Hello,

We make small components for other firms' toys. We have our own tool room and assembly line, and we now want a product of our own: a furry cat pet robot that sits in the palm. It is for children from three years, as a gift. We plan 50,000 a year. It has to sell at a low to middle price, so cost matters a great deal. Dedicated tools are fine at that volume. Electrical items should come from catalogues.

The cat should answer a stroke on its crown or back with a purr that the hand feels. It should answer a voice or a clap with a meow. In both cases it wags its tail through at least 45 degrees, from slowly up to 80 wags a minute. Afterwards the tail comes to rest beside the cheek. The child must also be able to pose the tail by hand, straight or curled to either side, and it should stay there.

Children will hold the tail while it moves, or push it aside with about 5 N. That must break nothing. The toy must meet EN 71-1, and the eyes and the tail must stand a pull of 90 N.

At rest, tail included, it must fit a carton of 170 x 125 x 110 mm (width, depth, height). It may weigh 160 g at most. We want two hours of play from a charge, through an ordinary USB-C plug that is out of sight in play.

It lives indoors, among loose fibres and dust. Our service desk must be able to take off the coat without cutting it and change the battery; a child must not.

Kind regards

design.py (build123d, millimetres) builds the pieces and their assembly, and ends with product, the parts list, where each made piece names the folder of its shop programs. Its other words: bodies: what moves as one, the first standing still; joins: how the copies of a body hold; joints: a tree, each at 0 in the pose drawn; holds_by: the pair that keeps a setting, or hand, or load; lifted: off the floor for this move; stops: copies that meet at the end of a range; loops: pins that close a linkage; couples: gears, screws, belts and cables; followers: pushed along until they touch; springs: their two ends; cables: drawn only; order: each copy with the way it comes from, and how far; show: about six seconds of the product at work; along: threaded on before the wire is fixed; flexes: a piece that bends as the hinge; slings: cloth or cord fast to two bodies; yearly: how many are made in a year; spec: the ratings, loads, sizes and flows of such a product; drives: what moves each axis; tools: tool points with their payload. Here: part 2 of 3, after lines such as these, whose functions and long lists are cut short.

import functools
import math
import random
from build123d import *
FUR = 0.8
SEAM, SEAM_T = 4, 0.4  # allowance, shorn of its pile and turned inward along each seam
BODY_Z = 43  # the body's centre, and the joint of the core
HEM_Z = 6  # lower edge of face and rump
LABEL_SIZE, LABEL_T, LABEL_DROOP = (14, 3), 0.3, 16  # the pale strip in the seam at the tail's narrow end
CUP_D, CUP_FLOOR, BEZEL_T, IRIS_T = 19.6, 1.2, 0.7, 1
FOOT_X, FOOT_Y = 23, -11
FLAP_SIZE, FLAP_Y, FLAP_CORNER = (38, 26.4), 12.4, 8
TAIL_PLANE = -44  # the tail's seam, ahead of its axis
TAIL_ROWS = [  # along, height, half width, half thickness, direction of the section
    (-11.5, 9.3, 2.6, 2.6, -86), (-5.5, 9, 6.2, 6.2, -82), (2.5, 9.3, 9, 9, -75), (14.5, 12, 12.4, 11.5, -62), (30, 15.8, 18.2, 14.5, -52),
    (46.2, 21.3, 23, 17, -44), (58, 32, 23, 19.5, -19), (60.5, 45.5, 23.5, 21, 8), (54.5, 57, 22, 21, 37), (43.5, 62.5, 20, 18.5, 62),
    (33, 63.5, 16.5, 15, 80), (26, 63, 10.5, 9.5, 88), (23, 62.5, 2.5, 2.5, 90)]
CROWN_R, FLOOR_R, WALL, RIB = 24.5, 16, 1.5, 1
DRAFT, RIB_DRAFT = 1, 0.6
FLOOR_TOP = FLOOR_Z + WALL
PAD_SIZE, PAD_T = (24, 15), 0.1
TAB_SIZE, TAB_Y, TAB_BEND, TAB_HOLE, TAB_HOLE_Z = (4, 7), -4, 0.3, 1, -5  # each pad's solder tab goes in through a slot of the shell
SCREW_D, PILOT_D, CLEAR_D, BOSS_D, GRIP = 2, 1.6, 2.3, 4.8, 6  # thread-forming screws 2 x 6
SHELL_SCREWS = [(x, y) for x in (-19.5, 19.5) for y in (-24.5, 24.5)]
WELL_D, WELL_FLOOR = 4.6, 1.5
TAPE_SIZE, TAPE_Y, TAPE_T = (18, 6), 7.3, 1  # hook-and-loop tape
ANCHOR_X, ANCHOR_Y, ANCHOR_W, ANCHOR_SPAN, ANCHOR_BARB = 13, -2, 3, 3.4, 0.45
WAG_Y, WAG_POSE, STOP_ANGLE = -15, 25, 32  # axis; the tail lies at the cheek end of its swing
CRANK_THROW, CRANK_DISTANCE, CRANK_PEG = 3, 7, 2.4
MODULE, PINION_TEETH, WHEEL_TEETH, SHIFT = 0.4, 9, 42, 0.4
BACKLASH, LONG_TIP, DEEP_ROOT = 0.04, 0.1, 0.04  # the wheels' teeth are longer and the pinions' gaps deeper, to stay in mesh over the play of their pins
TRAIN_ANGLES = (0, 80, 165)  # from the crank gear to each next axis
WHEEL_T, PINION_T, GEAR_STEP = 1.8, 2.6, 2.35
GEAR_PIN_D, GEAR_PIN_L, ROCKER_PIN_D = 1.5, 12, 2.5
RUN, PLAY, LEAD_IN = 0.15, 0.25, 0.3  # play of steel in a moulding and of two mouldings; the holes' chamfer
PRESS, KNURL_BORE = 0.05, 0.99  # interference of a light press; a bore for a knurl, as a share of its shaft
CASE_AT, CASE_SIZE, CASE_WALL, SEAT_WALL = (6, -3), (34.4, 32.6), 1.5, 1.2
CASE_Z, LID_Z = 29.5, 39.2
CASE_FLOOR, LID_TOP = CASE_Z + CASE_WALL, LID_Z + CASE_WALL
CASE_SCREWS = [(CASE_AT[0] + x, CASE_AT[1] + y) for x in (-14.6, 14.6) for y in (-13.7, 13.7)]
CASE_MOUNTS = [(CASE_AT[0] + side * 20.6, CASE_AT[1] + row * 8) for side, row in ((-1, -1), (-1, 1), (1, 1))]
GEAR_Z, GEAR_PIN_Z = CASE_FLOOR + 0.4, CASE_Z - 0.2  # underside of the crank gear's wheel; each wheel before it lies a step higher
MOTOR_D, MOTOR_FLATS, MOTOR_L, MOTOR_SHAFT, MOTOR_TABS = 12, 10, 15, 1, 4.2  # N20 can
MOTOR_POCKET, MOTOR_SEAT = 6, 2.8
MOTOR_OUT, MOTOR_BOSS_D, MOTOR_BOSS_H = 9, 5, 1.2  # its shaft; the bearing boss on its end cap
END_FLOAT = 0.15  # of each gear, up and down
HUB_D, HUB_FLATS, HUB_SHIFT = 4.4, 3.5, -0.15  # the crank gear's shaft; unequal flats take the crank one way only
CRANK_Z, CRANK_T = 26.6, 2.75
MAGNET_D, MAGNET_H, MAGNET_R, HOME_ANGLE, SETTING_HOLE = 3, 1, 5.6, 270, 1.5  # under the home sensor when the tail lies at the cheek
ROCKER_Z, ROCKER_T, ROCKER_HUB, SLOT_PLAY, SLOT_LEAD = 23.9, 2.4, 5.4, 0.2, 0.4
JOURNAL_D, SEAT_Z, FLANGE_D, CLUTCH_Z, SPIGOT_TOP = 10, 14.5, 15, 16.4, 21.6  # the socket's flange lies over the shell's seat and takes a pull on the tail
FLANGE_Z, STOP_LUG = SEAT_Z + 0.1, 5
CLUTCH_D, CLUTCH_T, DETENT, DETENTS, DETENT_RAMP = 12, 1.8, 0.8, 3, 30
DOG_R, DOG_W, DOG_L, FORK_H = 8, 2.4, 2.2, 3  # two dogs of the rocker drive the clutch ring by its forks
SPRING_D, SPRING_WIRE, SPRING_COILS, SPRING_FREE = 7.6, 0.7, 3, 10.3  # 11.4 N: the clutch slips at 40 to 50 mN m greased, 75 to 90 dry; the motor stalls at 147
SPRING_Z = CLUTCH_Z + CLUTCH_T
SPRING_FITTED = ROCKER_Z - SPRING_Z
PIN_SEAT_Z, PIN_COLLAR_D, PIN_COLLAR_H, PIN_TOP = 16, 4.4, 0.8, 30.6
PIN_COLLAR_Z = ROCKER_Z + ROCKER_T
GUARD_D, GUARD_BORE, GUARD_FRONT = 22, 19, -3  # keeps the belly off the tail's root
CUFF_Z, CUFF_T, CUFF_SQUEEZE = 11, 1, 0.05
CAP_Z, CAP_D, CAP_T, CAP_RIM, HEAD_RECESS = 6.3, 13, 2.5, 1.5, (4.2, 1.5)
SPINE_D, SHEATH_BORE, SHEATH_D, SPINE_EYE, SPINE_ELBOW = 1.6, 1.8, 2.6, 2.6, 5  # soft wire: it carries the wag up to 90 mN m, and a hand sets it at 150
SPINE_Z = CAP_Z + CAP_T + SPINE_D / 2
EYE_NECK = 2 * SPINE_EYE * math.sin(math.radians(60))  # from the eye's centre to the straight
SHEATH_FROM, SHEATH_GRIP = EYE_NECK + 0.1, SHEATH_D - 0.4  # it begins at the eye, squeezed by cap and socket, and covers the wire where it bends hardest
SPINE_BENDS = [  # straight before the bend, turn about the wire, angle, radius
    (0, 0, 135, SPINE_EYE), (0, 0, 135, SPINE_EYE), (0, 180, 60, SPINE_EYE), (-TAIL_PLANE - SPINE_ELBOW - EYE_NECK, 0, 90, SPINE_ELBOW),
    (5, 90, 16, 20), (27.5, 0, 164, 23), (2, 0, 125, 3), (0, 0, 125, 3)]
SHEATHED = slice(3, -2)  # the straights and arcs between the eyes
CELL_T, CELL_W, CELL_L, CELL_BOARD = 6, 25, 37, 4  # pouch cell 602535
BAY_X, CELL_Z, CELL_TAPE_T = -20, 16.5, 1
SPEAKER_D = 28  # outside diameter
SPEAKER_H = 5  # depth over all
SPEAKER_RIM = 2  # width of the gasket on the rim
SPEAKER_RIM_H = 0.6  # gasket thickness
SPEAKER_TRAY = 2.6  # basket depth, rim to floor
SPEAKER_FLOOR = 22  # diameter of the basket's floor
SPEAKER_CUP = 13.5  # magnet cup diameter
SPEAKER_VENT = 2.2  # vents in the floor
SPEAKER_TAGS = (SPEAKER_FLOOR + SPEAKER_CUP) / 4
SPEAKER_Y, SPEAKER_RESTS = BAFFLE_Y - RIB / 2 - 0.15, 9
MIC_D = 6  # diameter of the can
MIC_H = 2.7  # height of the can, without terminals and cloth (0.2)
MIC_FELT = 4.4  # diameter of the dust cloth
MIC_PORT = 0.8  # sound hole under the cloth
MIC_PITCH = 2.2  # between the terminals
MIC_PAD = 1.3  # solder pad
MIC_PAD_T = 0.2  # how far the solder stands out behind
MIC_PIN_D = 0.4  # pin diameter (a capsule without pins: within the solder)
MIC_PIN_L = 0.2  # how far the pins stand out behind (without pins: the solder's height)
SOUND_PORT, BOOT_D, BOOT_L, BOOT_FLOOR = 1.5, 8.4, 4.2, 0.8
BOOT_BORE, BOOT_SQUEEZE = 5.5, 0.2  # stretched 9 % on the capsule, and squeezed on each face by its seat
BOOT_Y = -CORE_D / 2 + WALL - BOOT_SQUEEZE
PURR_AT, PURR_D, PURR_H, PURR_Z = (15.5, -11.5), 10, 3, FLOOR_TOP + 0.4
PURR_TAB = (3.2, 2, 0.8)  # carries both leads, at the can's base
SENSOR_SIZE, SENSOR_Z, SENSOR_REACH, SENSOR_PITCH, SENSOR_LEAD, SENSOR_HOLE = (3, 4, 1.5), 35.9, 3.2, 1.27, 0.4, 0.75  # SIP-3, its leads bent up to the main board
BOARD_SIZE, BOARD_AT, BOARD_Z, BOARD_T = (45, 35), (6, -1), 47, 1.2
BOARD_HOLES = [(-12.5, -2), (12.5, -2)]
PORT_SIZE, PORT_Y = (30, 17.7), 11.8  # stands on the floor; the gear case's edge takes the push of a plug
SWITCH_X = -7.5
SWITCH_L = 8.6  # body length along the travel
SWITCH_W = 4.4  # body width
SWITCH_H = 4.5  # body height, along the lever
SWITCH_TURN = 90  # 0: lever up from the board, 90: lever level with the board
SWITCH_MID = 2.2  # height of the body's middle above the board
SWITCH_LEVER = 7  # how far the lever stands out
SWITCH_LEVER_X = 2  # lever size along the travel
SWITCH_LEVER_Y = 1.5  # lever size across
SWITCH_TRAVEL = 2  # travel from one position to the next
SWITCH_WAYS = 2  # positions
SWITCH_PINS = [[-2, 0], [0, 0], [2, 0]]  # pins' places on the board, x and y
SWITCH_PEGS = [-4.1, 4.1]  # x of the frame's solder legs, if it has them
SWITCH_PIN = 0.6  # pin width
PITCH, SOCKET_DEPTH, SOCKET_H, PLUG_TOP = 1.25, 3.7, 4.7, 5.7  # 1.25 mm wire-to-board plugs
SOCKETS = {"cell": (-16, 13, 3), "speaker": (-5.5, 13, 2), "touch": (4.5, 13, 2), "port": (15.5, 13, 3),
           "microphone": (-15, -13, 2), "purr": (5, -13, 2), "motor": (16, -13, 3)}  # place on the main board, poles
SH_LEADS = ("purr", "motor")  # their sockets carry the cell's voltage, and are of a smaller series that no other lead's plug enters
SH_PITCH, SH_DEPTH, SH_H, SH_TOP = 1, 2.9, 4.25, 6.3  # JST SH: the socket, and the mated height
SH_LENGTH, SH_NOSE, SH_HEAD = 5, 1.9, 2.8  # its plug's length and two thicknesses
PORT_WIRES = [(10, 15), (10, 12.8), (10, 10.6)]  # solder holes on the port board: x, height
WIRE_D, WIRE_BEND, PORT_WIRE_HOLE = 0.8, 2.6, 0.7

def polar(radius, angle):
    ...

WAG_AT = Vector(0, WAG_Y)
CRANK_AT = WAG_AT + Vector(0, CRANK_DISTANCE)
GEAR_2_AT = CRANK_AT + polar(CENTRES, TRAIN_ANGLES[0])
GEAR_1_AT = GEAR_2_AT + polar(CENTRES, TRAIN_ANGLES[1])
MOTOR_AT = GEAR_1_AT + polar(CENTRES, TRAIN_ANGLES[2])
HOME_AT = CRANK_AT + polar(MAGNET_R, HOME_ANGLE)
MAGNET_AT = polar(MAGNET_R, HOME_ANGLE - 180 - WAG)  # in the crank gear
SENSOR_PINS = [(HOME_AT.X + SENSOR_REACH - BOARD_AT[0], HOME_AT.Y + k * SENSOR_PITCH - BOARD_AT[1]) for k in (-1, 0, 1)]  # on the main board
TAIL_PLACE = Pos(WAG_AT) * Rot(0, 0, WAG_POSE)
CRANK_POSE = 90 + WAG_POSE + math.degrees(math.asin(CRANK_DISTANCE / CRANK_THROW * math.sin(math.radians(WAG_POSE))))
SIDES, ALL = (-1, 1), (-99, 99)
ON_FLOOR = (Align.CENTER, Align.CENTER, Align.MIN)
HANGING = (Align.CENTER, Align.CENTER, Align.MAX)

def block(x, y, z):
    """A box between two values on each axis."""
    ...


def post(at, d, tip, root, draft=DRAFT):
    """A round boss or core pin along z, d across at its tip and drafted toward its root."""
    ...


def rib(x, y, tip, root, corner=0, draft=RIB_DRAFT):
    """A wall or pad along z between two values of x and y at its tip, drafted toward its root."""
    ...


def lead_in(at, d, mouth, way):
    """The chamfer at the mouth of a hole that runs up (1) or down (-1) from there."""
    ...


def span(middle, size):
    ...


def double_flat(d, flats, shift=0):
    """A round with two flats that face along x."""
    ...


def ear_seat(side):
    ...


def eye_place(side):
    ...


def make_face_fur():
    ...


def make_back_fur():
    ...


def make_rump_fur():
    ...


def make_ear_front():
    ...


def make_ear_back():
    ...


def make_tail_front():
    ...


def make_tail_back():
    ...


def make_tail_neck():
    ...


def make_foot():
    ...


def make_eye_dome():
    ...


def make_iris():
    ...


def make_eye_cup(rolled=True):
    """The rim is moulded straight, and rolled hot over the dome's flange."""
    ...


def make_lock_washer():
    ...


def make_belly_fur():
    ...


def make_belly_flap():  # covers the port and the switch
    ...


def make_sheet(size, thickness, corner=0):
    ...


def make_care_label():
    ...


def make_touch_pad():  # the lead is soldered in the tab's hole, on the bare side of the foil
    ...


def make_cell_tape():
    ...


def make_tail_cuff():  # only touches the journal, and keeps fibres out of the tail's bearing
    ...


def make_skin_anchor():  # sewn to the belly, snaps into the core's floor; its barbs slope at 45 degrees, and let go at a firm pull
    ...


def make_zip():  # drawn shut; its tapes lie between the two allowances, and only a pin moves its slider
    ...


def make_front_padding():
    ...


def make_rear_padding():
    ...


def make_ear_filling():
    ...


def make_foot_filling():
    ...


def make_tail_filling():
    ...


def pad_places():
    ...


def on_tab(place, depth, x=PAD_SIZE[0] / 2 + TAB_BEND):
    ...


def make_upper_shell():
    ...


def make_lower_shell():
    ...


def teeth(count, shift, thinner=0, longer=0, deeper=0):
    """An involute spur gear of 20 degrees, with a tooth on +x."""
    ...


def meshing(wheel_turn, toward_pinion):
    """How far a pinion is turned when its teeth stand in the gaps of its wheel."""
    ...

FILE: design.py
def make_motor_pinion():  # pressed on until the shaft's end meets the flat anvil
    with BuildPart() as pinion:
        extrude(teeth(PINION_TEETH, SHIFT, deeper=DEEP_ROOT), PINION_T)
        Hole(KNURL_BORE * MOTOR_SHAFT / 2)
        add(post((0, 0), KNURL_BORE * MOTOR_SHAFT, 0.15, 0, 45), mode=Mode.SUBTRACT)
    return pinion.part


def make_compound_gear():  # its own faces set its height between case and lid; the pin's ends are free
    with BuildPart() as gear:
        extrude(teeth(WHEEL_TEETH, -SHIFT, BACKLASH, LONG_TIP), WHEEL_T)
        extrude(teeth(PINION_TEETH, SHIFT, deeper=DEEP_ROOT), -PINION_T)
        Hole(KNURL_BORE * GEAR_PIN_D / 2)
        add(lead_in((0, 0), KNURL_BORE * GEAR_PIN_D, WHEEL_T, -1), mode=Mode.SUBTRACT)
    return gear.part


def make_crank_gear():
    with BuildPart() as gear:
        extrude(teeth(WHEEL_TEETH, -SHIFT, BACKLASH, LONG_TIP), WHEEL_T)
        Cylinder(HUB_D / 2 + 1, GEAR_Z - CASE_FLOOR - 0.05, align=HANGING)  # shoulder, on the case's floor
        Cylinder(HUB_D / 2, GEAR_Z - CRANK_Z - CRANK_T, align=HANGING)
        extrude(double_flat(HUB_D, HUB_FLATS, HUB_SHIFT), CRANK_Z + LEAD_IN - GEAR_Z)
        extrude(gear.faces().sort_by(Axis.Z)[0], LEAD_IN, taper=30)  # lead-in
        add([post((0, 0), KNURL_BORE * GEAR_PIN_D, GEAR_PIN_Z - GEAR_Z, WHEEL_T, 0), lead_in((0, 0), KNURL_BORE * GEAR_PIN_D, WHEEL_T, -1)], mode=Mode.SUBTRACT)
        with Locations(MAGNET_AT):  # the magnet faces the case's floor and can't get out; a setting pin in the hole over it holds the crank at home
            Cylinder(MAGNET_D / 2 - PRESS, MAGNET_H, align=ON_FLOOR, mode=Mode.SUBTRACT)
            Hole(SETTING_HOLE / 2)
    return gear.part


def make_crank():
    with BuildPart() as crank:
        with BuildSketch():
            Circle(HUB_D / 2 + 1.2)
            with Locations((CRANK_THROW / 2, 0)):
                SlotCenterToCenter(CRANK_THROW, CRANK_PEG + 0.4)
        extrude(amount=CRANK_T)
        extrude(double_flat(HUB_D - PRESS, HUB_FLATS - PRESS, HUB_SHIFT), CRANK_T, mode=Mode.SUBTRACT)
        with Locations((CRANK_THROW, 0)):
            Cylinder(CRANK_PEG / 2, ROCKER_T - 0.1, align=HANGING)  # too short to reach the spring under the slot
        chamfer(crank.edges().group_by(Axis.Z)[0], LEAD_IN)
    return crank.part


def make_rocker():
    with BuildSketch(Plane.XY.offset(ROCKER_T - SLOT_LEAD)) as slot:
        with Locations((0, CRANK_DISTANCE)):
            SlotCenterToCenter(2 * CRANK_THROW + 0.2, CRANK_PEG + SLOT_PLAY, rotation=90)
    with BuildPart() as rocker:
        with BuildSketch():
            Circle(SPRING_D / 2 + 0.4)
            SlotOverall(2 * DOG_R + DOG_L + 1.6, DOG_W + 2.4)
            with Locations((0, (CRANK_DISTANCE + CRANK_THROW) / 2)):
                SlotCenterToCenter(CRANK_DISTANCE + CRANK_THROW, CRANK_PEG + 3.4, rotation=90)
        extrude(amount=ROCKER_T)
        add([rib(span(side * DOG_R, DOG_L), span(0, DOG_W), CLUTCH_Z + 0.3 - ROCKER_Z, 0) for side in SIDES])
        chamfer(rocker.edges().group_by(Axis.Z)[0], LEAD_IN)
        add(post((0, 0), ROCKER_HUB, SPIGOT_TOP + 0.2 - ROCKER_Z, 0))  # centres the spring
        extrude(slot.sketch, SLOT_LEAD - ROCKER_T, mode=Mode.SUBTRACT)
        extrude(slot.sketch, SLOT_LEAD, taper=-45, mode=Mode.SUBTRACT)
        Hole((ROCKER_PIN_D + RUN) / 2)
        add(lead_in((0, 0), ROCKER_PIN_D + RUN, ROCKER_T, -1), mode=Mode.SUBTRACT)
    return rocker.part


def detents(start, reach):
    """Radial V teeth that point down from z = 0."""
    foot = 0.3 + DETENT / math.tan(math.radians(DETENT_RAMP))
    with BuildPart() as tooth:
        with BuildSketch(Plane.YZ.offset(start)):
            Polygon((-foot, 0), (-0.3, -DETENT), (0.3, -DETENT), (foot, 0), align=None)
        extrude(amount=reach - start)
    return [Rot(0, 0, 90 + 360 * k / DETENTS) * tooth.part for k in range(DETENTS)]


def make_clutch_ring():
    with BuildPart() as ring:
        with BuildSketch():
            Rectangle(2 * DOG_R + DOG_L, DOG_W + 3.2)
        extrude(amount=FORK_H)
        with Locations((0, 0, CLUTCH_T)):  # the spring's seat
            Cylinder(SPRING_D / 2 + 1, FORK_H, align=ON_FLOOR, mode=Mode.SUBTRACT)
        Cylinder(CLUTCH_D / 2, CLUTCH_T, align=ON_FLOOR)
        for side in SIDES:
            gap = (side * (DOG_R - DOG_L / 2 - 0.3), side * (DOG_R + DOG_L)), span(0, DOG_W + RUN)
            add([block(*gap, (0, FORK_H)), rib(*gap, FORK_H - LEAD_IN, FORK_H, draft=45)], mode=Mode.SUBTRACT)
        Hole((ROCKER_HUB + PLAY) / 2)
        add(lead_in((0, 0), ROCKER_HUB + PLAY, 0, 1), mode=Mode.SUBTRACT)
        add(detents(ROCKER_HUB / 2 + 0.5, JOURNAL_D / 2 - 0.4))
    return ring.part


def make_clutch_spring():
    with BuildPart() as spring:
        Cylinder(SPRING_D / 2, SPRING_FITTED, align=ON_FLOOR)
        Hole(SPRING_D / 2 - SPRING_WIRE)
    return spring.part


def make_rocker_pin():  # its collar holds the clutch together; the knurl at its lower end isn't drawn
    with BuildPart() as pin:
        Cylinder(ROCKER_PIN_D / 2, PIN_TOP - PIN_SEAT_Z, align=ON_FLOOR)
        chamfer(pin.edges().filter_by(GeomType.CIRCLE), LEAD_IN)
        with Locations((0, 0, PIN_COLLAR_Z - PIN_SEAT_Z)):
            Cylinder(PIN_COLLAR_D / 2, PIN_COLLAR_H, align=ON_FLOOR)
    return pin.part


def spine_start():
    """The free end of the spine's eye: its place, its heading, and the way to the eye's centre."""
    return polar(SPINE_EYE, 210) + Vector(0, 0, SPINE_Z), polar(1, 120), polar(1, 30)


def spine_path():
    """The straights and arcs of the spine's centre line, in the tail's frame."""
    (at, heading, toward), edges = spine_start(), []
    for feed, turn, angle, radius in SPINE_BENDS:
        if feed:
            edges.append(Edge.make_line(at, at + heading * feed))
        at, toward = at + heading * feed, toward.rotate(Axis((0, 0, 0), heading), turn)
        centre, pivot = at + toward * radius, Axis((0, 0, 0), heading.cross(toward))
        edges.append(Edge.make_three_point_arc(*(centre - toward.rotate(pivot, share * angle) * radius for share in (0, 0.5, 1))))
        at, heading, toward = edges[-1] @ 1, heading.rotate(pivot, angle), toward.rotate(pivot, angle)
    return edges


def wire(edges, d, bore=0):
    with BuildPart() as length:
        with BuildSketch(Plane(edges[0] @ 0, z_dir=edges[0] % 0)):
            Circle(d / 2)
            if bore:
                Circle(bore / 2, mode=Mode.SUBTRACT)
        sweep(path=Wire(edges))
    return length.part


def make_tail_spine():  # both ends are turned in
    return wire(spine_path(), SPINE_D)


def make_spine_sheath():  # slid on before the tip's eye is closed; it holds the wire's ends, should it ever break
    straight, *curl = spine_path()[SHEATHED]
    return wire([Edge.make_line((0, -SHEATH_FROM, SPINE_Z), straight @ 1), *curl], SHEATH_D, SHEATH_BORE)


def make_tail_socket():
    end, groove = CAP_Z + CAP_T + 0.1, SPINE_D + PRESS  # the spine stands proud of its groove, so that the cap clamps it
    with BuildPart() as socket:
        with BuildSketch(Plane.XY.offset(FLANGE_Z)):
            Circle(FLANGE_D / 2)
            Rectangle(STOP_LUG, GUARD_D / 2 - 0.2, align=(Align.CENTER, Align.MIN))
        extrude(amount=CLUTCH_Z - FLANGE_Z)
        add([post((0, 0), JOURNAL_D, end, FLANGE_Z, 0), post((0, 0), ROCKER_HUB - 0.1, SPIGOT_TOP, CLUTCH_Z, RIB_DRAFT)])
        chamfer(socket.edges().group_by(Axis.Z)[0] + socket.edges().group_by(Axis.Z)[-1], LEAD_IN)
        with BuildSketch(Plane.XY.offset(end)):
            with Locations((SPINE_EYE, -EYE_NECK)):
                Circle(SPINE_EYE + groove / 2)
                Circle(SPINE_EYE - groove / 2, mode=Mode.SUBTRACT)
                Polygon((0, 0), polar(2 * EYE_NECK, 120), (-2 * EYE_NECK, 0), align=None, mode=Mode.INTERSECT)
            with Locations((0, -EYE_NECK)):
                Rectangle(groove, SPINE_EYE, align=(Align.CENTER, Align.MAX))
            Circle(SPINE_EYE + groove / 2)
            Circle(SPINE_EYE - groove / 2, mode=Mode.SUBTRACT)
        extrude(amount=SPINE_Z + SPINE_D / 2 - end, mode=Mode.SUBTRACT)
        add(block(span(0, SHEATH_GRIP), (0.05 - SHEATH_FROM, -JOURNAL_D), (0, SPINE_Z + SHEATH_GRIP / 2)), mode=Mode.SUBTRACT)  # for the sheath's end
        add([Pos(0, 0, CLUTCH_Z) * notch for notch in detents(ROCKER_HUB / 2 + 0.2, JOURNAL_D / 2 + 0.4)], mode=Mode.SUBTRACT)
        Hole(PILOT_D / 2)
        add(post((0, 0), KNURL_BORE * ROCKER_PIN_D, PIN_SEAT_Z, SPIGOT_TOP, 0), mode=Mode.SUBTRACT)  # the pin is pressed home to this step
        add([lead_in((0, 0), KNURL_BORE * ROCKER_PIN_D, SPIGOT_TOP, -1), lead_in((0, 0), PILOT_D, end, 1)], mode=Mode.SUBTRACT)
    return socket.part


def make_spine_cap():
    with BuildPart() as cap:
        add(post((0, 0), CAP_D - 0.2, 0, CAP_T + CAP_RIM))
        fillet(cap.edges().group_by(Axis.Z)[0], 0.6)
        add([post((0, 0), JOURNAL_D + RUN, CAP_T, CAP_T + CAP_RIM), post((0, 0), HEAD_RECESS[0], HEAD_RECESS[1], 0)], mode=Mode.SUBTRACT)
        for ahead, width in ((SHEATH_FROM - 0.05, SHEATH_GRIP), (CAP_D / 2 - 0.5, SHEATH_GRIP), (CAP_D / 2, SHEATH_D + 0.2)):  # grips the sheath, then flares, so that the wire bends over no edge
            with BuildSketch(Plane.XZ.offset(ahead)):
                with Locations((0, SPINE_Z - CAP_Z + CAP_RIM)):
                    SlotCenterToCenter(2 * CAP_RIM, width, rotation=90)
        loft(ruled=True, mode=Mode.SUBTRACT)
        Hole(CLEAR_D / 2)
    return cap.part


def case_outline(inset=0):
    return span(CASE_AT[0], CASE_SIZE[0] - 2 * inset), span(CASE_AT[1], CASE_SIZE[1] - 2 * inset)


def gear_case_cores():
    """The screw bosses are cored from below, up to their pilot holes."""
    return [post(at, 2.2, LID_TOP - GRIP - 0.8, CASE_Z) for at in CASE_SCREWS]

def make_gear_case():
    pin_floor, pin_stop = GEAR_PIN_Z - 0.4, PIN_COLLAR_Z + PIN_COLLAR_H + 0.2  # the rocker pin's collar meets its boss when the tail is pushed up
    thrust_faces = [(at, GEAR_Z + step * GEAR_STEP - PINION_T - END_FLOAT) for at, step in ((GEAR_1_AT, 2), (GEAR_2_AT, 1))]
    with BuildPart() as case:
        add(rib(*case_outline(), LID_Z, CASE_Z, 2.6))
        add(rib(*case_outline(CASE_WALL), CASE_FLOOR, LID_Z, 1.1), mode=Mode.SUBTRACT)
        add([post(at, BOSS_D - 0.3, LID_Z, CASE_Z) for at in CASE_SCREWS])
        for x, y in CASE_MOUNTS:  # ears, with collars that locate on the shell's posts
            with BuildSketch(Plane.XY.offset(CASE_Z)):
                with Locations((x, y)):
                    Circle(BOSS_D / 2 + SEAT_WALL)
                    Rectangle(3.6, BOSS_D + 2 * SEAT_WALL, align=(Align.MIN if x < 0 else Align.MAX, Align.CENTER))
            extrude(amount=CASE_WALL)
            with Locations((x, y, CASE_Z)):
                Cylinder(BOSS_D / 2 + SEAT_WALL, 1.5, align=HANGING)
                Cylinder((BOSS_D + PLAY) / 2, 1.5, align=HANGING, mode=Mode.SUBTRACT)
                Hole(CLEAR_D / 2)
        with BuildSketch(Plane.XY.offset(CASE_Z)):  # the motor's pocket
            with Locations(MOTOR_AT):
                add(double_flat(MOTOR_D + 2 * SEAT_WALL, MOTOR_FLATS + 2 * SEAT_WALL), rotation=90)
        extrude(amount=-MOTOR_POCKET, taper=DRAFT)
        seat = Pos(MOTOR_AT.X, MOTOR_AT.Y, CASE_Z - MOTOR_SEAT) * Rot(0, 0, 90) * double_flat(MOTOR_D - PRESS, MOTOR_FLATS - PRESS)
        extrude(seat, MOTOR_SEAT, mode=Mode.SUBTRACT)
        extrude(seat, MOTOR_SEAT - MOTOR_POCKET, taper=-2, mode=Mode.SUBTRACT)  # lead-in
        for at, top in thrust_faces:
            add([post(at, GEAR_PIN_D + 2 * SEAT_WALL, pin_floor - 1.1, CASE_Z, 0), post(at, GEAR_PIN_D + 2 * SEAT_WALL, top, CASE_Z)])
            add([post(at, GEAR_PIN_D + RUN, pin_floor, top, 0), lead_in(at, GEAR_PIN_D + RUN, CASE_FLOOR, -1)], mode=Mode.SUBTRACT)
        add(post(GEAR_1_AT, GEAR_PIN_D + RUN + 2 * LEAD_IN, CASE_FLOOR, LID_Z, 0), mode=Mode.SUBTRACT)  # the tall boss clears the pin's knurl; only the plain end runs
        add(post(WAG_AT, ROCKER_PIN_D + 2 * RIB + RUN, pin_stop, CASE_Z, 0))
        for at, d in ((WAG_AT, ROCKER_PIN_D + RUN), (CRANK_AT, HUB_D + 0.2), (MOTOR_AT, 5.2)):
            add(post(at, d, pin_stop, CASE_FLOOR, 0), mode=Mode.SUBTRACT)
        add([lead_in(WAG_AT, ROCKER_PIN_D + RUN, pin_stop, 1), lead_in(CRANK_AT, HUB_D + 0.2, CASE_FLOOR, -1)], mode=Mode.SUBTRACT)
        add([lead_in(at, PILOT_D, LID_Z, -1) for at in CASE_SCREWS], mode=Mode.SUBTRACT)
        add([post(at, PILOT_D - 0.05, LID_TOP - GRIP - 0.8, LID_Z, RIB_DRAFT) for at in CASE_SCREWS] + gear_case_cores(), mode=Mode.SUBTRACT)
    return case.part


def board_posts():
    return [(BOARD_AT[0] + x, BOARD_AT[1] + y) for x, y in BOARD_HOLES]


def make_gear_lid():
    pin_top = GEAR_PIN_Z + GEAR_PIN_L + 0.4
    with BuildPart() as lid:
        with BuildSketch(Plane.XY.offset(LID_Z)):
            with Locations(CASE_AT):
                RectangleRounded(*CASE_SIZE, 2.6)
        extrude(amount=CASE_WALL)
        with BuildSketch(Plane.XY.offset(LID_Z)):  # four tongues locate it in the case
            with Locations(CASE_AT):
                with GridLocations(CASE_SIZE[0] - 2 * CASE_WALL - 1, 0, 2, 1):
                    Rectangle(1, 14)
                with GridLocations(0, CASE_SIZE[1] - 2 * CASE_WALL - 1, 1, 2):
                    Rectangle(14, 1)
        extrude(amount=-0.9)
        for at, step in ((GEAR_1_AT, 2), (GEAR_2_AT, 1)):  # a peg beside each pin keeps its gear down
            add(post(at + polar(2.6, TRAIN_ANGLES[1] + 180), 2, GEAR_Z + step * GEAR_STEP + WHEEL_T + END_FLOAT, LID_Z))
        window = (HOME_AT.X - SENSOR_SIZE[0] / 2 - 0.5, HOME_AT.X + SENSOR_REACH + 0.7), span(HOME_AT.Y, SENSOR_SIZE[1] + 1)
        add(rib(*window, LID_Z, LID_TOP, draft=10), mode=Mode.SUBTRACT)  # for the home sensor
        for at in (GEAR_1_AT, GEAR_2_AT, CRANK_AT):
            add(post(at, GEAR_PIN_D + 2 * SEAT_WALL, pin_top + 1.1, LID_TOP, 0))
            add([post(at, GEAR_PIN_D + RUN, pin_top, LID_Z, 0), lead_in(at, GEAR_PIN_D + RUN, LID_Z, 1)], mode=Mode.SUBTRACT)
        for at in board_posts():
            add(post(at, BOSS_D, BOARD_Z, LID_TOP))
            add([post(at, PILOT_D, BOARD_Z, LID_Z, 0), lead_in(at, PILOT_D, BOARD_Z, -1)], mode=Mode.SUBTRACT)
        for side in (-1, 1):  # rests under the board's sockets
            add(rib(span(CASE_AT[0], 10), span(CASE_AT[1] + side * 14, 1), BOARD_Z, LID_TOP))
        with Locations(*[(x, y, LID_TOP) for x, y in CASE_SCREWS]):
            Hole(CLEAR_D / 2)
    return lid.part


# ================================================================ electrics
def make_main_board():
    with BuildPart() as board:
        with BuildSketch():
            RectangleRounded(*BOARD_SIZE, 2)
            with Locations(*BOARD_HOLES):
                Circle(1.1, mode=Mode.SUBTRACT)
            with Locations(*SENSOR_PINS):
                Circle(SENSOR_HOLE / 2, mode=Mode.SUBTRACT)
        extrude(amount=BOARD_T)
    return board.part


def make_port_board():
    """The origin is the middle of the edge that stands on the core's floor."""
    with BuildPart() as board:
        with BuildSketch():
            Rectangle(*PORT_SIZE, align=(Align.CENTER, Align.MIN))
            with Locations((-SWITCH_X, SWITCH_H / 2)):
                with Locations(*map(tuple, SWITCH_PINS)):
                    Circle(0.45, mode=Mode.SUBTRACT)
                with Locations(*[(x, 0) for x in SWITCH_PEGS]):
                    Circle(0.75, mode=Mode.SUBTRACT)
            with Locations(*[(-x, y) for x, y in PORT_WIRES]):
                Circle(PORT_WIRE_HOLE / 2, mode=Mode.SUBTRACT)
        extrude(amount=BOARD_T)
    return board.part


def make_microphone_boot():
    with BuildPart() as boot:
        with BuildSketch():
            RectangleRounded(BOOT_D, BOOT_D, 1)
        extrude(amount=-BOOT_L)
        with Locations((0, 0, -BOOT_FLOOR)):  # a lip at each end keeps the capsule in
            Cylinder(BOOT_BORE / 2, MIC_H, align=HANGING, mode=Mode.SUBTRACT)
        Hole(MIC_FELT / 2 + 0.3)
    return boot.part


# ================================================================ bought parts
def make_screw():  # pan head, 2 x 6, for plastics
    with BuildPart() as screw:
        with BuildSketch(Plane.XZ):
            Polygon((0, -GRIP), (0.2, -GRIP), (SCREW_D / 2, 1.6 - GRIP), (SCREW_D / 2, 0), (1.9, 0), (1.9, 0.95), (1.3, 1.65), (0, 1.65), align=None)
        revolve(axis=Axis.Z)
        with BuildSketch(Plane.XY.offset(1.65)):
            Rectangle(2, 0.5)
            Rectangle(0.5, 2)
        extrude(amount=-1, mode=Mode.SUBTRACT)
    return screw.part


def make_gear_pin():  # plain at the ends that run; the knurl isn't drawn
    with BuildPart() as pin:
        Cylinder(GEAR_PIN_D / 2, GEAR_PIN_L, align=ON_FLOOR)
        chamfer(pin.edges().filter_by(GeomType.CIRCLE), 0.15)
    return pin.part


def make_home_magnet():
    with BuildPart() as magnet:
        Cylinder(MAGNET_D / 2, MAGNET_H, align=ON_FLOOR)
        chamfer(magnet.edges().filter_by(GeomType.CIRCLE), 0.15)
    return magnet.part


def make_home_sensor():  # its sensing face on z = 0
    middle = SENSOR_SIZE[2] / 2
    with BuildPart() as sensor:
        Box(*SENSOR_SIZE, align=ON_FLOOR)
        for k in (-1, 0, 1):
            y = span(k * SENSOR_PITCH, SENSOR_LEAD)
            add(block((0, SENSOR_REACH), y, span(middle, SENSOR_LEAD)))
            add(block(span(SENSOR_REACH, SENSOR_LEAD), y, (middle - SENSOR_LEAD / 2, BOARD_Z + BOARD_T + 1 - SENSOR_Z)))
    return sensor.part


def make_tail_motor():  # front face on z = 0, flats toward y
    with BuildPart() as can:
        extrude(Rot(0, 0, 90) * double_flat(MOTOR_D, MOTOR_FLATS), -MOTOR_L)
        Cylinder(2, 0.5, align=ON_FLOOR)
        with Locations((0, 0, -MOTOR_L)):
            Cylinder(MOTOR_BOSS_D / 2, MOTOR_BOSS_H, align=HANGING)
        with Locations((-MOTOR_TABS, 0, -MOTOR_L), (MOTOR_TABS, 0, -MOTOR_L)):
            Box(0.3, 1.5, 1.8, align=HANGING)
        with Locations((0, 0, 0.5)):
            Hole(MOTOR_SHAFT / 2 + 0.02, MOTOR_L - 0.5)
    return can.part


def make_tail_motor_shaft():  # the knurl at its end isn't drawn
    with BuildPart() as shaft:
        with Locations((0, 0, 1.05 - MOTOR_L)):
            Cylinder(MOTOR_SHAFT / 2, MOTOR_L + MOTOR_OUT - 1.05, align=ON_FLOOR)
    return shaft.part


def make_purr_motor():  # coin can, with the rotor's fixed spindle
    with BuildPart() as can:
        Cylinder(PURR_D / 2, PURR_H, align=ON_FLOOR)
        with Locations((0, 0, 0.8)):
            Cylinder(PURR_D / 2 - 0.3, PURR_H - 1.1, align=ON_FLOOR, mode=Mode.SUBTRACT)
        Cylinder(0.3, PURR_H, align=ON_FLOOR)
        add(block(span(0, PURR_TAB[0]), (0, -PURR_D / 2 - PURR_TAB[1]), (0, PURR_TAB[2])))
    return can.part


def make_purr_rotor():  # eccentric weight
    with BuildPart() as rotor:
        with BuildSketch(Plane.XY.offset(0.85)):
            Circle(PURR_D / 2 - 0.5)
            split(bisect_by=Plane.YZ)
            Circle(1.2)
            Circle(0.33, mode=Mode.SUBTRACT)
        extrude(amount=PURR_H - 1.2)
    return rotor.part


def make_cell():  # a flat side on z = 0, leads at +y
    with BuildPart() as cell:
        Box(CELL_W, CELL_L - CELL_BOARD, CELL_T, align=(Align.CENTER, Align.MIN, Align.MIN))
        fillet(cell.edges().filter_by(Axis.Y), 1.8)
        with Locations((0, CELL_L - CELL_BOARD / 2, CELL_T / 2)):  # protection board under its tape
            Box(CELL_W - 1.5, CELL_BOARD, CELL_T * 0.8)
    return cell.part


def make_speaker_basket():
    a, b, g = SPEAKER_D / 2 - SPEAKER_RIM - 0.8, SPEAKER_FLOOR / 2, -SPEAKER_RIM_H
    with BuildPart() as basket:
        with BuildSketch(Plane.XZ):  # 0.5 mm sheet, pressed to a tray with a flat rim
            with BuildLine():
                Polyline((0, -SPEAKER_TRAY), (b, -SPEAKER_TRAY), (a, g), (SPEAKER_D / 2, g), (SPEAKER_D / 2, g - 0.5), (a + 0.5, g - 0.5), (b + 0.4, -SPEAKER_TRAY - 0.5), (0, -SPEAKER_TRAY - 0.5), close=True)
            make_face()
        revolve(axis=Axis.Z)
        with PolarLocations((SPEAKER_CUP + SPEAKER_FLOOR) / 4, 6):
            Cylinder(SPEAKER_VENT / 2, 100, mode=Mode.SUBTRACT)
        with Locations((0, 0, -SPEAKER_H)):
            Cylinder(SPEAKER_CUP / 2, SPEAKER_H - SPEAKER_TRAY, align=(Align.CENTER, Align.CENTER, Align.MIN))  # the magnet in its cup
        fillet(basket.edges().group_by(Axis.Z)[0], 0.5)
    return basket.part


def make_speaker_cone():
    a, g, c = SPEAKER_D / 2 - SPEAKER_RIM, -SPEAKER_RIM_H, SPEAKER_CUP * 0.36
    roll, low = 0.07 * SPEAKER_D, -SPEAKER_TRAY + 0.6
    with BuildPart() as cone:
        with BuildSketch(Plane.XZ):  # rim, roll, cone and dome: one curve drawn twice, 0.25 mm apart
            with BuildLine():
                for up in (0, 0.25):
                    Line((a - 0.02, g + up), (a - 0.8, g + up))
                    ThreePointArc((a - 0.8, g + up), (a - 0.8 - roll / 2, g + up + 0.1 * roll), (a - 0.8 - roll, g + up))
                    Line((a - 0.8 - roll, g + up), (c, low + up))
                    ThreePointArc((c, low + up), (c / 2, low + up + 0.19 * c), (0, low + up + 0.25 * c))
                Line((a - 0.02, g), (a - 0.02, g + 0.25))
                Line((0, low + 0.25 * c), (0, low + 0.25 * c + 0.25))
            make_face()
        revolve(axis=Axis.Z)
    return cone.part


def make_speaker_gasket():
    with BuildPart() as gasket:
        Cylinder(SPEAKER_D / 2, SPEAKER_RIM_H, align=(Align.CENTER, Align.CENTER, Align.MAX))
        Cylinder(SPEAKER_D / 2 - SPEAKER_RIM, SPEAKER_RIM_H, align=(Align.CENTER, Align.CENTER, Align.MAX), mode=Mode.SUBTRACT)
    return gasket.part


def make_speaker_terminals():
    wide = (SPEAKER_FLOOR - SPEAKER_CUP) / 2 - 0.6
    with BuildPart() as terminals:
        with Locations((0, -(SPEAKER_FLOOR + SPEAKER_CUP) / 4, -SPEAKER_TRAY - 0.5)):
            Box(SPEAKER_CUP * 0.38, wide, 0.6, align=(Align.CENTER, Align.CENTER, Align.MAX))
        with Locations((-SPEAKER_CUP * 0.1, -(SPEAKER_FLOOR + SPEAKER_CUP) / 4, -SPEAKER_TRAY - 1.1), (SPEAKER_CUP * 0.1, -(SPEAKER_FLOOR + SPEAKER_CUP) / 4, -SPEAKER_TRAY - 1.1)):
            Cylinder(min(wide, SPEAKER_CUP * 0.2) * 0.4, 0.2, align=(Align.CENTER, Align.CENTER, Align.MAX))  # solder
    return terminals.part


def make_mic_can():
    with BuildPart() as can:
        Cylinder(MIC_D / 2, MIC_H, align=(Align.CENTER, Align.CENTER, Align.MIN))
        fillet(can.edges().group_by(Axis.Z)[-1], 0.25)
        fillet(can.edges().group_by(Axis.Z)[0], 0.15)  # the edge is rolled over the board
        Cylinder(MIC_D / 2 - 0.6, 0.2, align=(Align.CENTER, Align.CENTER, Align.MIN), mode=Mode.SUBTRACT)
        with Locations((0, 0, 0.2)):
            Cylinder(MIC_D / 2 - 0.2, MIC_H - 0.4, align=(Align.CENTER, Align.CENTER, Align.MIN), mode=Mode.SUBTRACT)
        with Locations((0, 0, MIC_H)):
            Cylinder(MIC_PORT / 2, 1, mode=Mode.SUBTRACT)
    return can.part


def make_mic_cloth():
    with BuildPart() as cloth:
        with Locations((0, 0, MIC_H)):
            Cylinder(MIC_FELT / 2, 0.2, align=(Align.CENTER, Align.CENTER, Align.MIN))
    return cloth.part


def make_mic_board():
    with BuildPart() as board:
        with Locations((0, 0, 0.2)):
            Cylinder(MIC_D / 2 - 0.2, 0.4, align=(Align.CENTER, Align.CENTER, Align.MIN))
    return board.part


def make_mic_terminals():
    with BuildPart() as terminals:
        with Locations((-MIC_PITCH / 2, 0, 0.2), (MIC_PITCH / 2, 0, 0.2)):
            Cylinder(MIC_PAD / 2, MIC_PAD_T + 0.2, align=(Align.CENTER, Align.CENTER, Align.MAX))
            Cylinder(MIC_PIN_D / 2, MIC_PIN_L + 0.2, align=(Align.CENTER, Align.CENTER, Align.MAX))
        with Locations((MIC_PITCH / 2, 0, 0.2)):  # the track that joins ground to the can
            Box(MIC_D / 2 - 0.6 - MIC_PITCH / 2, MIC_PAD / 2, 0.05, align=(Align.MIN, Align.CENTER, Align.MAX))
    return terminals.part


def make_switch_body():
    run = SWITCH_TRAVEL * (SWITCH_WAYS - 1)
    with BuildPart() as body:
        with Locations(Location((0, 0, SWITCH_MID), (SWITCH_TURN, 0, 0))):
            Box(SWITCH_L - 0.4, SWITCH_W - 0.4, SWITCH_H)  # base
            with Locations((0, 0, 0.4)):
                Box(SWITCH_L, SWITCH_W, SWITCH_H - 0.8)  # steel frame folded round it
            with Locations((0, 0, SWITCH_H / 2)):
                Box(SWITCH_LEVER_X + run + 0.2, SWITCH_LEVER_Y + 0.2, 2, mode=Mode.SUBTRACT)
        with Locations(*[(x, y, -1.2) for x, y in SWITCH_PINS]):
            Box(SWITCH_PIN, 0.4, 4)
        for x in SWITCH_PEGS:
            with Locations((x, 0, -1)):
                Box(0.3, 1.1, 4)
    return body.part


def make_switch_lever():
    with BuildPart() as lever:
        with Locations(Location((-SWITCH_TRAVEL * (SWITCH_WAYS - 1) / 2, 0, SWITCH_MID), (SWITCH_TURN, 0, 0))):
            with Locations((0, 0, SWITCH_H / 2 - 0.95)):
                Box(SWITCH_LEVER_X, SWITCH_LEVER_Y, SWITCH_LEVER + 0.95, align=(Align.CENTER, Align.CENTER, Align.MIN))
    return lever.part


def make_plug(poles, less=0):
    width = PITCH * (poles - 1) + 2 - less
    with BuildPart() as plug:
        with Locations((0, 0, 1.5)):
            Box(width, 2.3 - less, PLUG_TOP - 1.5, align=ON_FLOOR)
        with Locations((0, 1.3, 1.5)):  # key
            Box(1, 0.5, PLUG_TOP - 1.5, align=ON_FLOOR)
        with Locations((0, 0, SOCKET_H)):  # flange for a fingernail
            Box(width + 1, 3.2, PLUG_TOP - SOCKET_H, align=ON_FLOOR)
    return plug.part


def make_socket(poles):
    width = PITCH * (poles - 1) + 3
    with BuildPart() as socket:
        Box(width, SOCKET_DEPTH, SOCKET_H, align=ON_FLOOR)
        Box(width + 3.4, 2, 0.3, align=ON_FLOOR)  # solder tabs
        add(make_plug(poles, PRESS), mode=Mode.SUBTRACT)
    return socket.part


def make_sh_plug(poles, less=0):
    width = SH_PITCH * (poles - 1) + 2 - less
    with BuildPart() as plug:
        with Locations((0, 0, SH_TOP)):
            Box(width, SH_NOSE - less, SH_LENGTH, align=HANGING)
            Box(width + 1, SH_HEAD, SH_TOP - SH_H, align=HANGING)  # head, with lugs for a fingernail
        with Locations((0, SH_NOSE / 4, SH_TOP)):  # a key on each side, off the middle
            Box(width + 0.4, 0.6, SH_LENGTH, align=HANGING)
    return plug.part


def make_sh_socket(poles):
    with BuildPart() as socket:
        Box(SH_PITCH * (poles - 1) + 3, SH_DEPTH, SH_H, align=ON_FLOOR)
        add(make_sh_plug(poles, PRESS), mode=Mode.SUBTRACT)
    return socket.part


# ================================================================ places
LABEL_PLACE = Pos(TAIL_ROWS[0][0] + SEAM - 1, TAIL_PLANE + LABEL_T / 2, TAIL_ROWS[0][1]) * Rot(90, 0, LABEL_DROOP) * Pos(-LABEL_SIZE[0] / 2, 0)
GEAR_2_TURN = meshing(CRANK_POSE, TRAIN_ANGLES[0])
GEAR_1_TURN = meshing(GEAR_2_TURN, TRAIN_ANGLES[1])
MOTOR_TURN = meshing(GEAR_1_TURN, TRAIN_ANGLES[2])
BOARD_PLACE = Pos(*BOARD_AT, BOARD_Z)
PORT_PLACE = Plane((0, PORT_Y, FLOOR_TOP), x_dir=(-1, 0, 0), z_dir=(0, 1, 0)).location
SWITCH_PLACE = PORT_PLACE * Pos(-SWITCH_X, SWITCH_H / 2, BOARD_T)
CELL_PLACE = Plane((BAY_X - CELL_TAPE_T, -CELL_L / 2, CELL_Z + CELL_W / 2), x_dir=(0, 0, 1), z_dir=(-1, 0, 0)).location
SPEAKER_PLACE = Pos(0, SPEAKER_Y, BODY_Z) * Rot(-90, 0, 0)
BOOT_PLACE = Pos(0, BOOT_Y, BODY_Z) * Rot(90, 0, 0)
MIC_PLACE = BOOT_PLACE * Pos(0, 0, -BOOT_FLOOR - MIC_H)


def at_height(at, z):
    return Pos(*tuple(at)[:2], z)


def socket_place(name):
    return BOARD_PLACE * Pos(*SOCKETS[name][:2], BOARD_T)


def socket_places(poles):
    return [socket_place(name) for name, (x, y, n) in SOCKETS.items() if n == poles and name not in SH_LEADS]


def lead(colour, socket, pole, *corners):
    """A wire from its terminal, round its corners and over the main board, down into a pole of its plug."""
    x, y, poles = SOCKETS[socket]
    pitch, top = (SH_PITCH, SH_TOP) if socket in SH_LEADS else (PITCH, PLUG_TOP)
    plug = Vector(BOARD_AT[0] + x + pitch * (pole - (poles - 1) / 2), BOARD_AT[1] + y, BOARD_Z + BOARD_T + top)
    points = [*map(Vector, corners), plug + Vector(0, 0, 4 + pole), plug]
    ways = [(b - a).normalized() for a, b in zip(points, points[1:])]
    route = [(points[0], ways[0])]
    for corner, before, after in zip(points[1:], ways, ways[1:]):
        setback = WIRE_BEND * math.tan(math.radians(before.get_angle(after) / 2))
        route += [(corner - before * setback, before), (corner + after * setback, after)]
    return {"d": WIRE_D, "finish": f"{colour} plastic", "through": [["core", list(p), list(way)] for p, way in route + [(plug, ways[-1])]]}


def harness():
    over = BOARD_Z + BOARD_T + PLUG_TOP + 4
    wires = []
    for k, colour in enumerate(("white", "black", "red")):  # thermistor, minus, plus
        x, y, z = BAY_X - CELL_TAPE_T - CELL_T + 1.2 + k, CELL_L / 2, CELL_Z + CELL_W - 5
        wires.append(lead(colour, "cell", k, (x, y, z), (x, y + 3, z), (x, y + 3, over + k)))
    for k, colour in enumerate(("orange", "yellow", "black")):  # USB 5 V, switch, ground
        x, y, z = PORT_WIRES[k][0], PORT_Y + BOARD_T, FLOOR_TOP + PORT_WIRES[k][1]
        riser = (BOARD_AT[0] + SOCKETS["port"][0] + PITCH * (k - 1), y + 5.6)
        wires.append(lead(colour, "port", k, (x, y, z), (x, y + 3.5, z), (*riser, 36 - k), (*riser, over + k)))
    for k, side in enumerate(SIDES):
        x, y, z = side * SPEAKER_CUP / 10, SPEAKER_Y - SPEAKER_TRAY - 1.3, BODY_Z + SPEAKER_TAGS
        wires.append(lead(("yellow", "grey")[k], "speaker", k, (x, y, z), (x, y - 2.7, z), (x, y - 2.7, over + k)))
        x, y = side * MIC_PITCH / 2, BOOT_Y + BOOT_FLOOR + MIC_H + MIC_PAD_T
        wires.append(lead(("white", "black")[k], "microphone", k, (x, y, BODY_Z), (x, y + 4.5, BODY_Z), (x, y + 4.5, over + k)))
        x, y, z = PURR_AT[0] + side * PITCH / 2, PURR_AT[1] - (PURR_D + PURR_TAB[1]) / 2, PURR_Z + PURR_TAB[2]
        wires.append(lead(("red", "blue")[k], "purr", k, (x, y, z), (x, y, z + 6), (x - 3, -24, z + 12), (x - 3, -24, over + k)))
        x, y, z = MOTOR_AT.X + side * MOTOR_TABS, MOTOR_AT.Y - 0.75, CASE_Z - MOTOR_L - 1
        wires.append(lead(("red", "black")[k], "motor", 2 * k, (x, y, z), (x, k - 2.8, z), (30.4 + k, k - 2.8, 22 - k), (30.4 + k, k - 2.8, over + k)))  # the middle pole is empty
        tab, past_cleat = (on_tab(pad_places()[k], TAB_HOLE_Z, x) for x in (PAD_SIZE[0] / 2 + TAB_BEND, 0))
        slack = [(-18, -8, 65), (-16, 6, 63)] if k == 0 else [(-4, 2, 67), (25, 4, 64), (14, -8, 63)]  # lets the upper shell be lifted and unplugged
        wires.append(lead(("green", "violet")[k], "touch", k, tuple(tab), tuple(past_cleat), *slack))
    return wires


if __name__ == "__main__":
    screw, gear_pin, compound_gear, pad = make_screw(), make_gear_pin(), make_compound_gear(), make_touch_pad()
    ear_front, ear_back, ear_filling, foot, foot_filling = make_ear_front(), make_ear_back(), make_ear_filling(), make_foot(), make_foot_filling()
    cup, iris, dome, washer, anchor = make_eye_cup(), make_iris(), make_eye_dome(), make_lock_washer(), make_skin_anchor()
    tape = make_sheet(TAPE_SIZE, TAPE_T)
    assembly = Compound(children=[
        Pos() * make_lower_shell(),  # Lower shell-1
        Pos() * make_upper_shell(),  # Upper shell-1
        Pos() * make_gear_case(),  # Gear case-1
        Pos() * make_gear_lid(),  # Gear lid-1
        *[at_height(at, LID_TOP) * screw for at in CASE_SCREWS],  # Screw
        *[at_height(at, CASE_FLOOR) * screw for at in CASE_MOUNTS],  # Screw
        *[at_height(at, BOARD_Z + BOARD_T) * screw for at in board_posts()],  # Screw
        *[at_height(at, BODY_Z + WELL_FLOOR) * screw for at in SHELL_SCREWS],  # Screw
        TAIL_PLACE * Pos(0, 0, CAP_Z + HEAD_RECESS[1]) * Rot(180, 0, 0) * screw,  # Screw
        at_height(MOTOR_AT, CASE_Z) * make_tail_motor(),  # Tail motor-1
        at_height(MOTOR_AT, CASE_Z) * make_tail_motor_shaft(),  # Tail motor shaft-1
        at_height(MOTOR_AT, CASE_Z + MOTOR_OUT - PINION_T) * Rot(0, 0, MOTOR_TURN) * make_motor_pinion(),  # Motor pinion-1
        at_height(GEAR_1_AT, GEAR_Z + 2 * GEAR_STEP) * Rot(0, 0, GEAR_1_TURN) * compound_gear,  # Compound gear-1
        at_height(GEAR_2_AT, GEAR_Z + GEAR_STEP) * Rot(0, 0, GEAR_2_TURN) * compound_gear,  # Compound gear-2
        at_height(CRANK_AT, GEAR_Z) * Rot(0, 0, CRANK_POSE) * make_crank_gear(),  # Crank gear-1
        *[at_height(at, GEAR_PIN_Z) * gear_pin for at in (GEAR_1_AT, GEAR_2_AT, CRANK_AT)],  # Gear pin
        at_height(CRANK_AT, GEAR_Z) * Rot(0, 0, CRANK_POSE) * Pos(MAGNET_AT) * make_home_magnet(),  # Home magnet-1
        at_height(CRANK_AT, CRANK_Z) * Rot(0, 0, CRANK_POSE) * make_crank(),  # Crank-1
        TAIL_PLACE * Pos(0, 0, ROCKER_Z) * make_rocker(),  # Rocker-1
        TAIL_PLACE * Pos(0, 0, PIN_SEAT_Z) * make_rocker_pin(),  # Rocker pin-1
        TAIL_PLACE * Pos(0, 0, SPRING_Z) * make_clutch_spring(),  # Clutch spring-1
        TAIL_PLACE * Pos(0, 0, CLUTCH_Z) * make_clutch_ring(),  # Clutch ring-1
        TAIL_PLACE * make_tail_socket(),  # Tail socket-1
        at_height(WAG_AT, CUFF_Z) * make_tail_cuff(),  # Tail cuff-1
        TAIL_PLACE * make_tail_spine(),  # Tail spine-1
        TAIL_PLACE * make_spine_sheath(),  # Spine sheath-1
        TAIL_PLACE * Pos(0, 0, CAP_Z) * make_spine_cap(),  # Spine cap-1
        at_height(PURR_AT, PURR_Z) * make_purr_motor(),  # Purr motor-1
        at_height(PURR_AT, PURR_Z) * make_purr_rotor(),  # Purr rotor-1
        CELL_PLACE * make_cell(),  # Cell-1

        CELL_PLACE * Pos(-2, (CELL_L - CELL_BOARD) / 2, -CELL_TAPE_T) * Rot(0, 0, 90) * make_cell_tape(),  # Cell tape-1
        BOARD_PLACE * make_main_board(),  # Main board-1
        at_height(HOME_AT, SENSOR_Z) * make_home_sensor(),  # Home sensor-1
        *[place * make_socket(2) for place in socket_places(2)],  # Two pole socket
        *[place * make_socket(3) for place in socket_places(3)],  # Three pole socket
        socket_place("purr") * make_sh_socket(2),  # Purr socket-1
        socket_place("motor") * make_sh_socket(3),  # Motor socket-1
        *[place * make_plug(2) for place in socket_places(2)],  # Two pole plug
        *[place * make_plug(3) for place in socket_places(3)],  # Three pole plug
        socket_place("purr") * make_sh_plug(2),  # Purr plug-1
        socket_place("motor") * make_sh_plug(3),  # Motor plug-1
        PORT_PLACE * make_port_board(),  # Port board-1
        SWITCH_PLACE * make_switch_body(),  # Slide switch-1
        SWITCH_PLACE * make_switch_lever(),  # Switch lever-1
        SPEAKER_PLACE * make_speaker_basket(),  # Speaker basket-1
        SPEAKER_PLACE * make_speaker_cone(),  # Speaker cone-1
        SPEAKER_PLACE * make_speaker_gasket(),  # Speaker gasket-1
        SPEAKER_PLACE * make_speaker_terminals(),  # Speaker terminals-1
        BOOT_PLACE * make_microphone_boot(),  # Microphone boot-1
        MIC_PLACE * make_mic_can(),  # Microphone can-1
        MIC_PLACE * make_mic_cloth(),  # Microphone cloth-1
        MIC_PLACE * make_mic_board(),  # Microphone board-1
        MIC_PLACE * make_mic_terminals(),  # Microphone terminals-1
        *[place * pad for place in pad_places()],  # Touch pad
        Pos() * make_front_padding(),  # Front padding-1
        Pos() * make_rear_padding(),  # Rear padding-1
        Pos() * make_face_fur(),  # Face fur-1
        Pos() * make_back_fur(),  # Back fur-1
        Pos() * make_rump_fur(),  # Rump fur-1
        Pos() * make_zip(),  # Zip-1
        *[eye_place(side) * cup for side in SIDES],  # Eye cup
        *[eye_place(side) * Pos(0, 0, CUP_FLOOR) * iris for side in SIDES],  # Iris
        *[eye_place(side) * Pos(0, 0, CUP_FLOOR + IRIS_T) * dome for side in SIDES],  # Eye dome
        *[eye_place(side) * Pos(0, 0, -FUR) * washer for side in SIDES],  # Lock washer
        *[ear_seat(side) * ear_front for side in SIDES],  # Ear front
        *[ear_seat(side) * ear_back for side in SIDES],  # Ear back
        *[ear_seat(side) * ear_filling for side in SIDES],  # Ear filling
        Pos(0, 0, HEM_Z - FUR) * make_belly_fur(),  # Belly fur-1
        *[Pos(side * ANCHOR_X, ANCHOR_Y, HEM_Z) * anchor for side in SIDES],  # Skin anchor
        *[Pos(side * FOOT_X, FOOT_Y) * foot for side in SIDES],  # Foot
        *[Pos(side * FOOT_X, FOOT_Y) * foot_filling for side in SIDES],  # Foot filling
        Pos(0, FLAP_Y) * make_belly_flap(),  # Belly flap-1
        Pos(0, TAPE_Y, FUR + TAPE_T) * tape,  # Hook tape-1
        Pos(0, TAPE_Y, FUR) * tape,  # Loop tape-1
        Pos() * make_tail_neck(),  # Tail neck-1
        TAIL_PLACE * LABEL_PLACE * make_care_label(),  # Care label-1
        TAIL_PLACE * make_tail_filling(),  # Tail filling-1
        TAIL_PLACE * make_tail_front(),  # Tail front-1
        TAIL_PLACE * make_tail_back(),  # Tail back-1
    ])


# ================================================================ product
def made(name, material, finish, **more):
    return {name: {"folder": name.lower().replace(" ", "_"), "material": material, "finish": finish, **more}}


def bought(name, what, material, finish, grams, **more):
    return {name: {"bought": what, "material": material, "finish": finish, "grams": grams, **more}}


def copies(name, *numbers):
    return [f"{name}-{n}" for n in numbers]


def put(names, way=None, travel=40, **more):
    return {"put": [names] if isinstance(names, str) else names, **({"from": list(way), "travel": travel} if way else {}), **more}


def group(name, *steps):
    return {"group": name, "steps": list(steps)}


def upright(name, moves, at, z, on="core", **more):
    return {"name": name, "type": "hinge", "on": on, "moves": moves, "at": list(at_height(at, z).position), "axis": [0, 0, 1], **more}


GINGER = "#d0873f fabric"
FIBRE = ("polyester wadding of hollow fibre, 30 g a litre", "non-woven polyester fabric", "#f0e2cc felt")
N20 = "brushed DC motor N20, 3 V, 0.21 A and 10000 rpm at 0.35 mN m, idle 0.04 A and 13000 rpm, stall 0.75 A and 1.5 mN m, knurled shaft"
COIN = "coin vibration motor 10 x 3, 3 V, 10000 rpm, 0.07 A"
SLIDE = "right-angle slide switch SK12D07, SPDT, 2 mm travel, long lever of 7 mm"
SPEAKER = "small loudspeaker 28 x 5, 8 ohm, 0.5 W"
MICROPHONE = "electret microphone capsule 6 x 2.7, solder pads, -42 dB"
VELCRO = "hook-and-loop tape 18 x 6"
CONNECTORS = [(kind, n) for kind, count in (("Two pole", 3), ("Three pole", 2), ("Purr", 1), ("Motor", 1)) for n in range(1, count + 1)]
TOY_PULL = 90
UP, DOWN, FRONT, REAR = (0, 0, 1), (0, 0, -1), (0, -1, 0), (0, 1, 0)
BEFORE_TAIL = polar(1, WAG_POSE - 90)

product = {
    "name": "Furry kitten pet robot",
    "yearly": 50000,
    "pieces": {
        **made("Lower shell", "ABS", "#c07a3a plastic"),
        **made("Upper shell", "ABS", "#c07a3a plastic"),
        **made("Gear case", "ABS", "#ece8dc plastic"),
        **made("Gear lid", "ABS", "#ece8dc plastic"),
        **made("Motor pinion", "acetal (POM)", "white plastic"),
        **made("Compound gear", "acetal (POM)", "white plastic"),
        **made("Crank gear", "acetal (POM)", "white plastic"),
        **made("Crank", "acetal (POM)", "#3a3a3a plastic"),
        **made("Rocker", "PA6", "white plastic"),
        **made("Clutch ring", "acetal (POM)", "#3a3a3a plastic"),
        **made("Clutch spring", "spring steel", "steel"),
        **made("Rocker pin", "cold-heading steel C10C", "nickel"),
        **made("Tail socket", "PA6-GF30", "#8a5428 plastic"),
        **made("Spine cap", "PA6-GF30", "#8a5428 plastic"),
        **made("Tail spine", "cold-heading steel C10C", "zinc steel", flexible=True),
        **made("Tail cuff", "felt", "#8a5428 felt"),
        **made("Main board", "FR4", "green"),
        **made("Port board", "FR4", "green"),
        **made("Microphone boot", "silicone", "#e8907c rubber"),
        **made("Touch pad", "copper", "copper"),
        **made("Cell tape", "foam", "#404040 foam"),
        **made("Front padding", "foam", "#c98a48 foam"),
        **made("Rear padding", "foam", "#c98a48 foam"),
        **made("Face fur", "fabric", GINGER),
        **made("Back fur", "fabric", GINGER),
        **made("Rump fur", "fabric", GINGER),
        **made("Belly fur", "fabric", GINGER),
        **made("Belly flap", "fabric", GINGER),
        **made("Ear front", "fabric", GINGER),
        **made("Ear back", "fabric", GINGER),
        **made("Foot", "fabric", GINGER),
        **made("Tail front", "fabric", GINGER),
        **made("Tail back", "fabric", GINGER),
        **made("Tail neck", "fabric", GINGER),
        **made("Care label", "fabric", "white fabric"),
        **made("Skin anchor", "PP", "grey plastic"),
        **made("Eye cup", "PA6", "#04070a plastic", set=True),
        **made("Iris", "ABS", "#4f9a2e plastic"),
        **made("Eye dome", "acrylic", "clear"),
        **made("Lock washer", "PA6", "white plastic"),
        "Screw": {"bought": "TAPPING 2x6"},
        **bought("Gear pin", f"knurled steel shaft {GEAR_PIN_D} x {GEAR_PIN_L}, straight knurl from 2 to 9", "steel", "steel", 0.17),
        "Home magnet": {"bought": f"MAGNET {MAGNET_D}x{MAGNET_H}"},
        **bought("Home sensor", "Hall switch AH1806-P, SIP-3, 2.5 to 5.5 V, 8 uA, trips at 3 mT", "epoxy with tinned leads", "black plastic", 0.12),
        **bought("Spine sheath", f"TPE sleeving {SHEATH_BORE} x {SHEATH_D}, cut from the reel", "TPE", "#e6dc8c rubber", 0.45),
        **bought("Zip", "concealed nylon coil zip No. 3, 14 cm, closed end, slider without puller", "polyester fabric", GINGER, 1.6),
        **bought("Tail motor", N20, "steel", "zinc steel", 5.9),
        **bought("Tail motor shaft", N20, "steel", "steel", 0.14),
        **bought("Purr motor", COIN, "steel", "nickel", 0.5),
        **bought("Purr rotor", COIN, "tungsten", "brass", 0.5),
        **bought("Cell", "rechargeable lithium pouch cell 602535, 3.7 V, 0.5 Ah, 6 x 25 x 37, with protection board and 10k NTC thermistor", "cell in aluminium foil", "aluminium", 10.5),
        **bought("Speaker basket", SPEAKER, "zinc steel", "zinc steel", 5.2),
        **bought("Speaker cone", SPEAKER, "paper or polyester film", "black", 0.16, flexible=True),
        **bought("Speaker gasket", SPEAKER, "grey board", "grey", 0.08),
        **bought("Speaker terminals", SPEAKER, "epoxy board with solder pads", "green", 0.03),
        **bought("Microphone can", MICROPHONE, "aluminium", "aluminium", 0.16),
        **bought("Microphone cloth", MICROPHONE, "polyester cloth", "black", 0.001),
        **bought("Microphone board", MICROPHONE, "glass epoxy board", "green", 0.084),
        **bought("Microphone terminals", MICROPHONE, "tinned copper", "tin", 0.004),
        **bought("Slide switch", SLIDE, "zinc steel", "zinc steel", 0.37),
        **bought("Switch lever", SLIDE, "acetal (POM)", "black plastic", 0.04),
        **bought("Two pole socket", "PicoBlade header 53398-0271, 1.25 mm, 1 A", "PA6", "#efe6cf plastic", 0.08),
        **bought("Three pole socket", "PicoBlade header 53398-0371, 1.25 mm, 1 A", "PA6", "#efe6cf plastic", 0.1),
        **bought("Purr socket", "JST SH header BM02B-SRSS-TB, 1 mm, 1 A", "PA6", "#efe6cf plastic", 0.06),
        **bought("Motor socket", "JST SH header BM03B-SRSS-TB, 1 mm, 1 A", "PA6", "#efe6cf plastic", 0.08),
        **bought("Two pole plug", "PicoBlade plug 51021-0200, keyed, 1 A", "PA6", "white plastic", 0.05),
        **bought("Three pole plug", "PicoBlade plug 51021-0300, keyed, 1 A", "PA6", "white plastic", 0.07),
        **bought("Purr plug", "JST SH plug SHR-02V-S-B, keyed, 1 A", "PBT", "white plastic", 0.04),
        **bought("Motor plug", "JST SH plug SHR-03V-S-B, keyed, 1 A", "PBT", "white plastic", 0.05),
        **bought("Hook tape", f"{VELCRO}, hook side, self-adhesive", "nylon fabric", "#8a5428 fabric", 0.05),
        **bought("Loop tape", f"{VELCRO}, loop side, sew-on", "nylon fabric", "#8a5428 fabric", 0.05),
        **bought("Tail filling", *FIBRE, 3),
        **bought("Ear filling", *FIBRE, 0.23),
        **bought("Foot filling", *FIBRE, 0.03),
    },
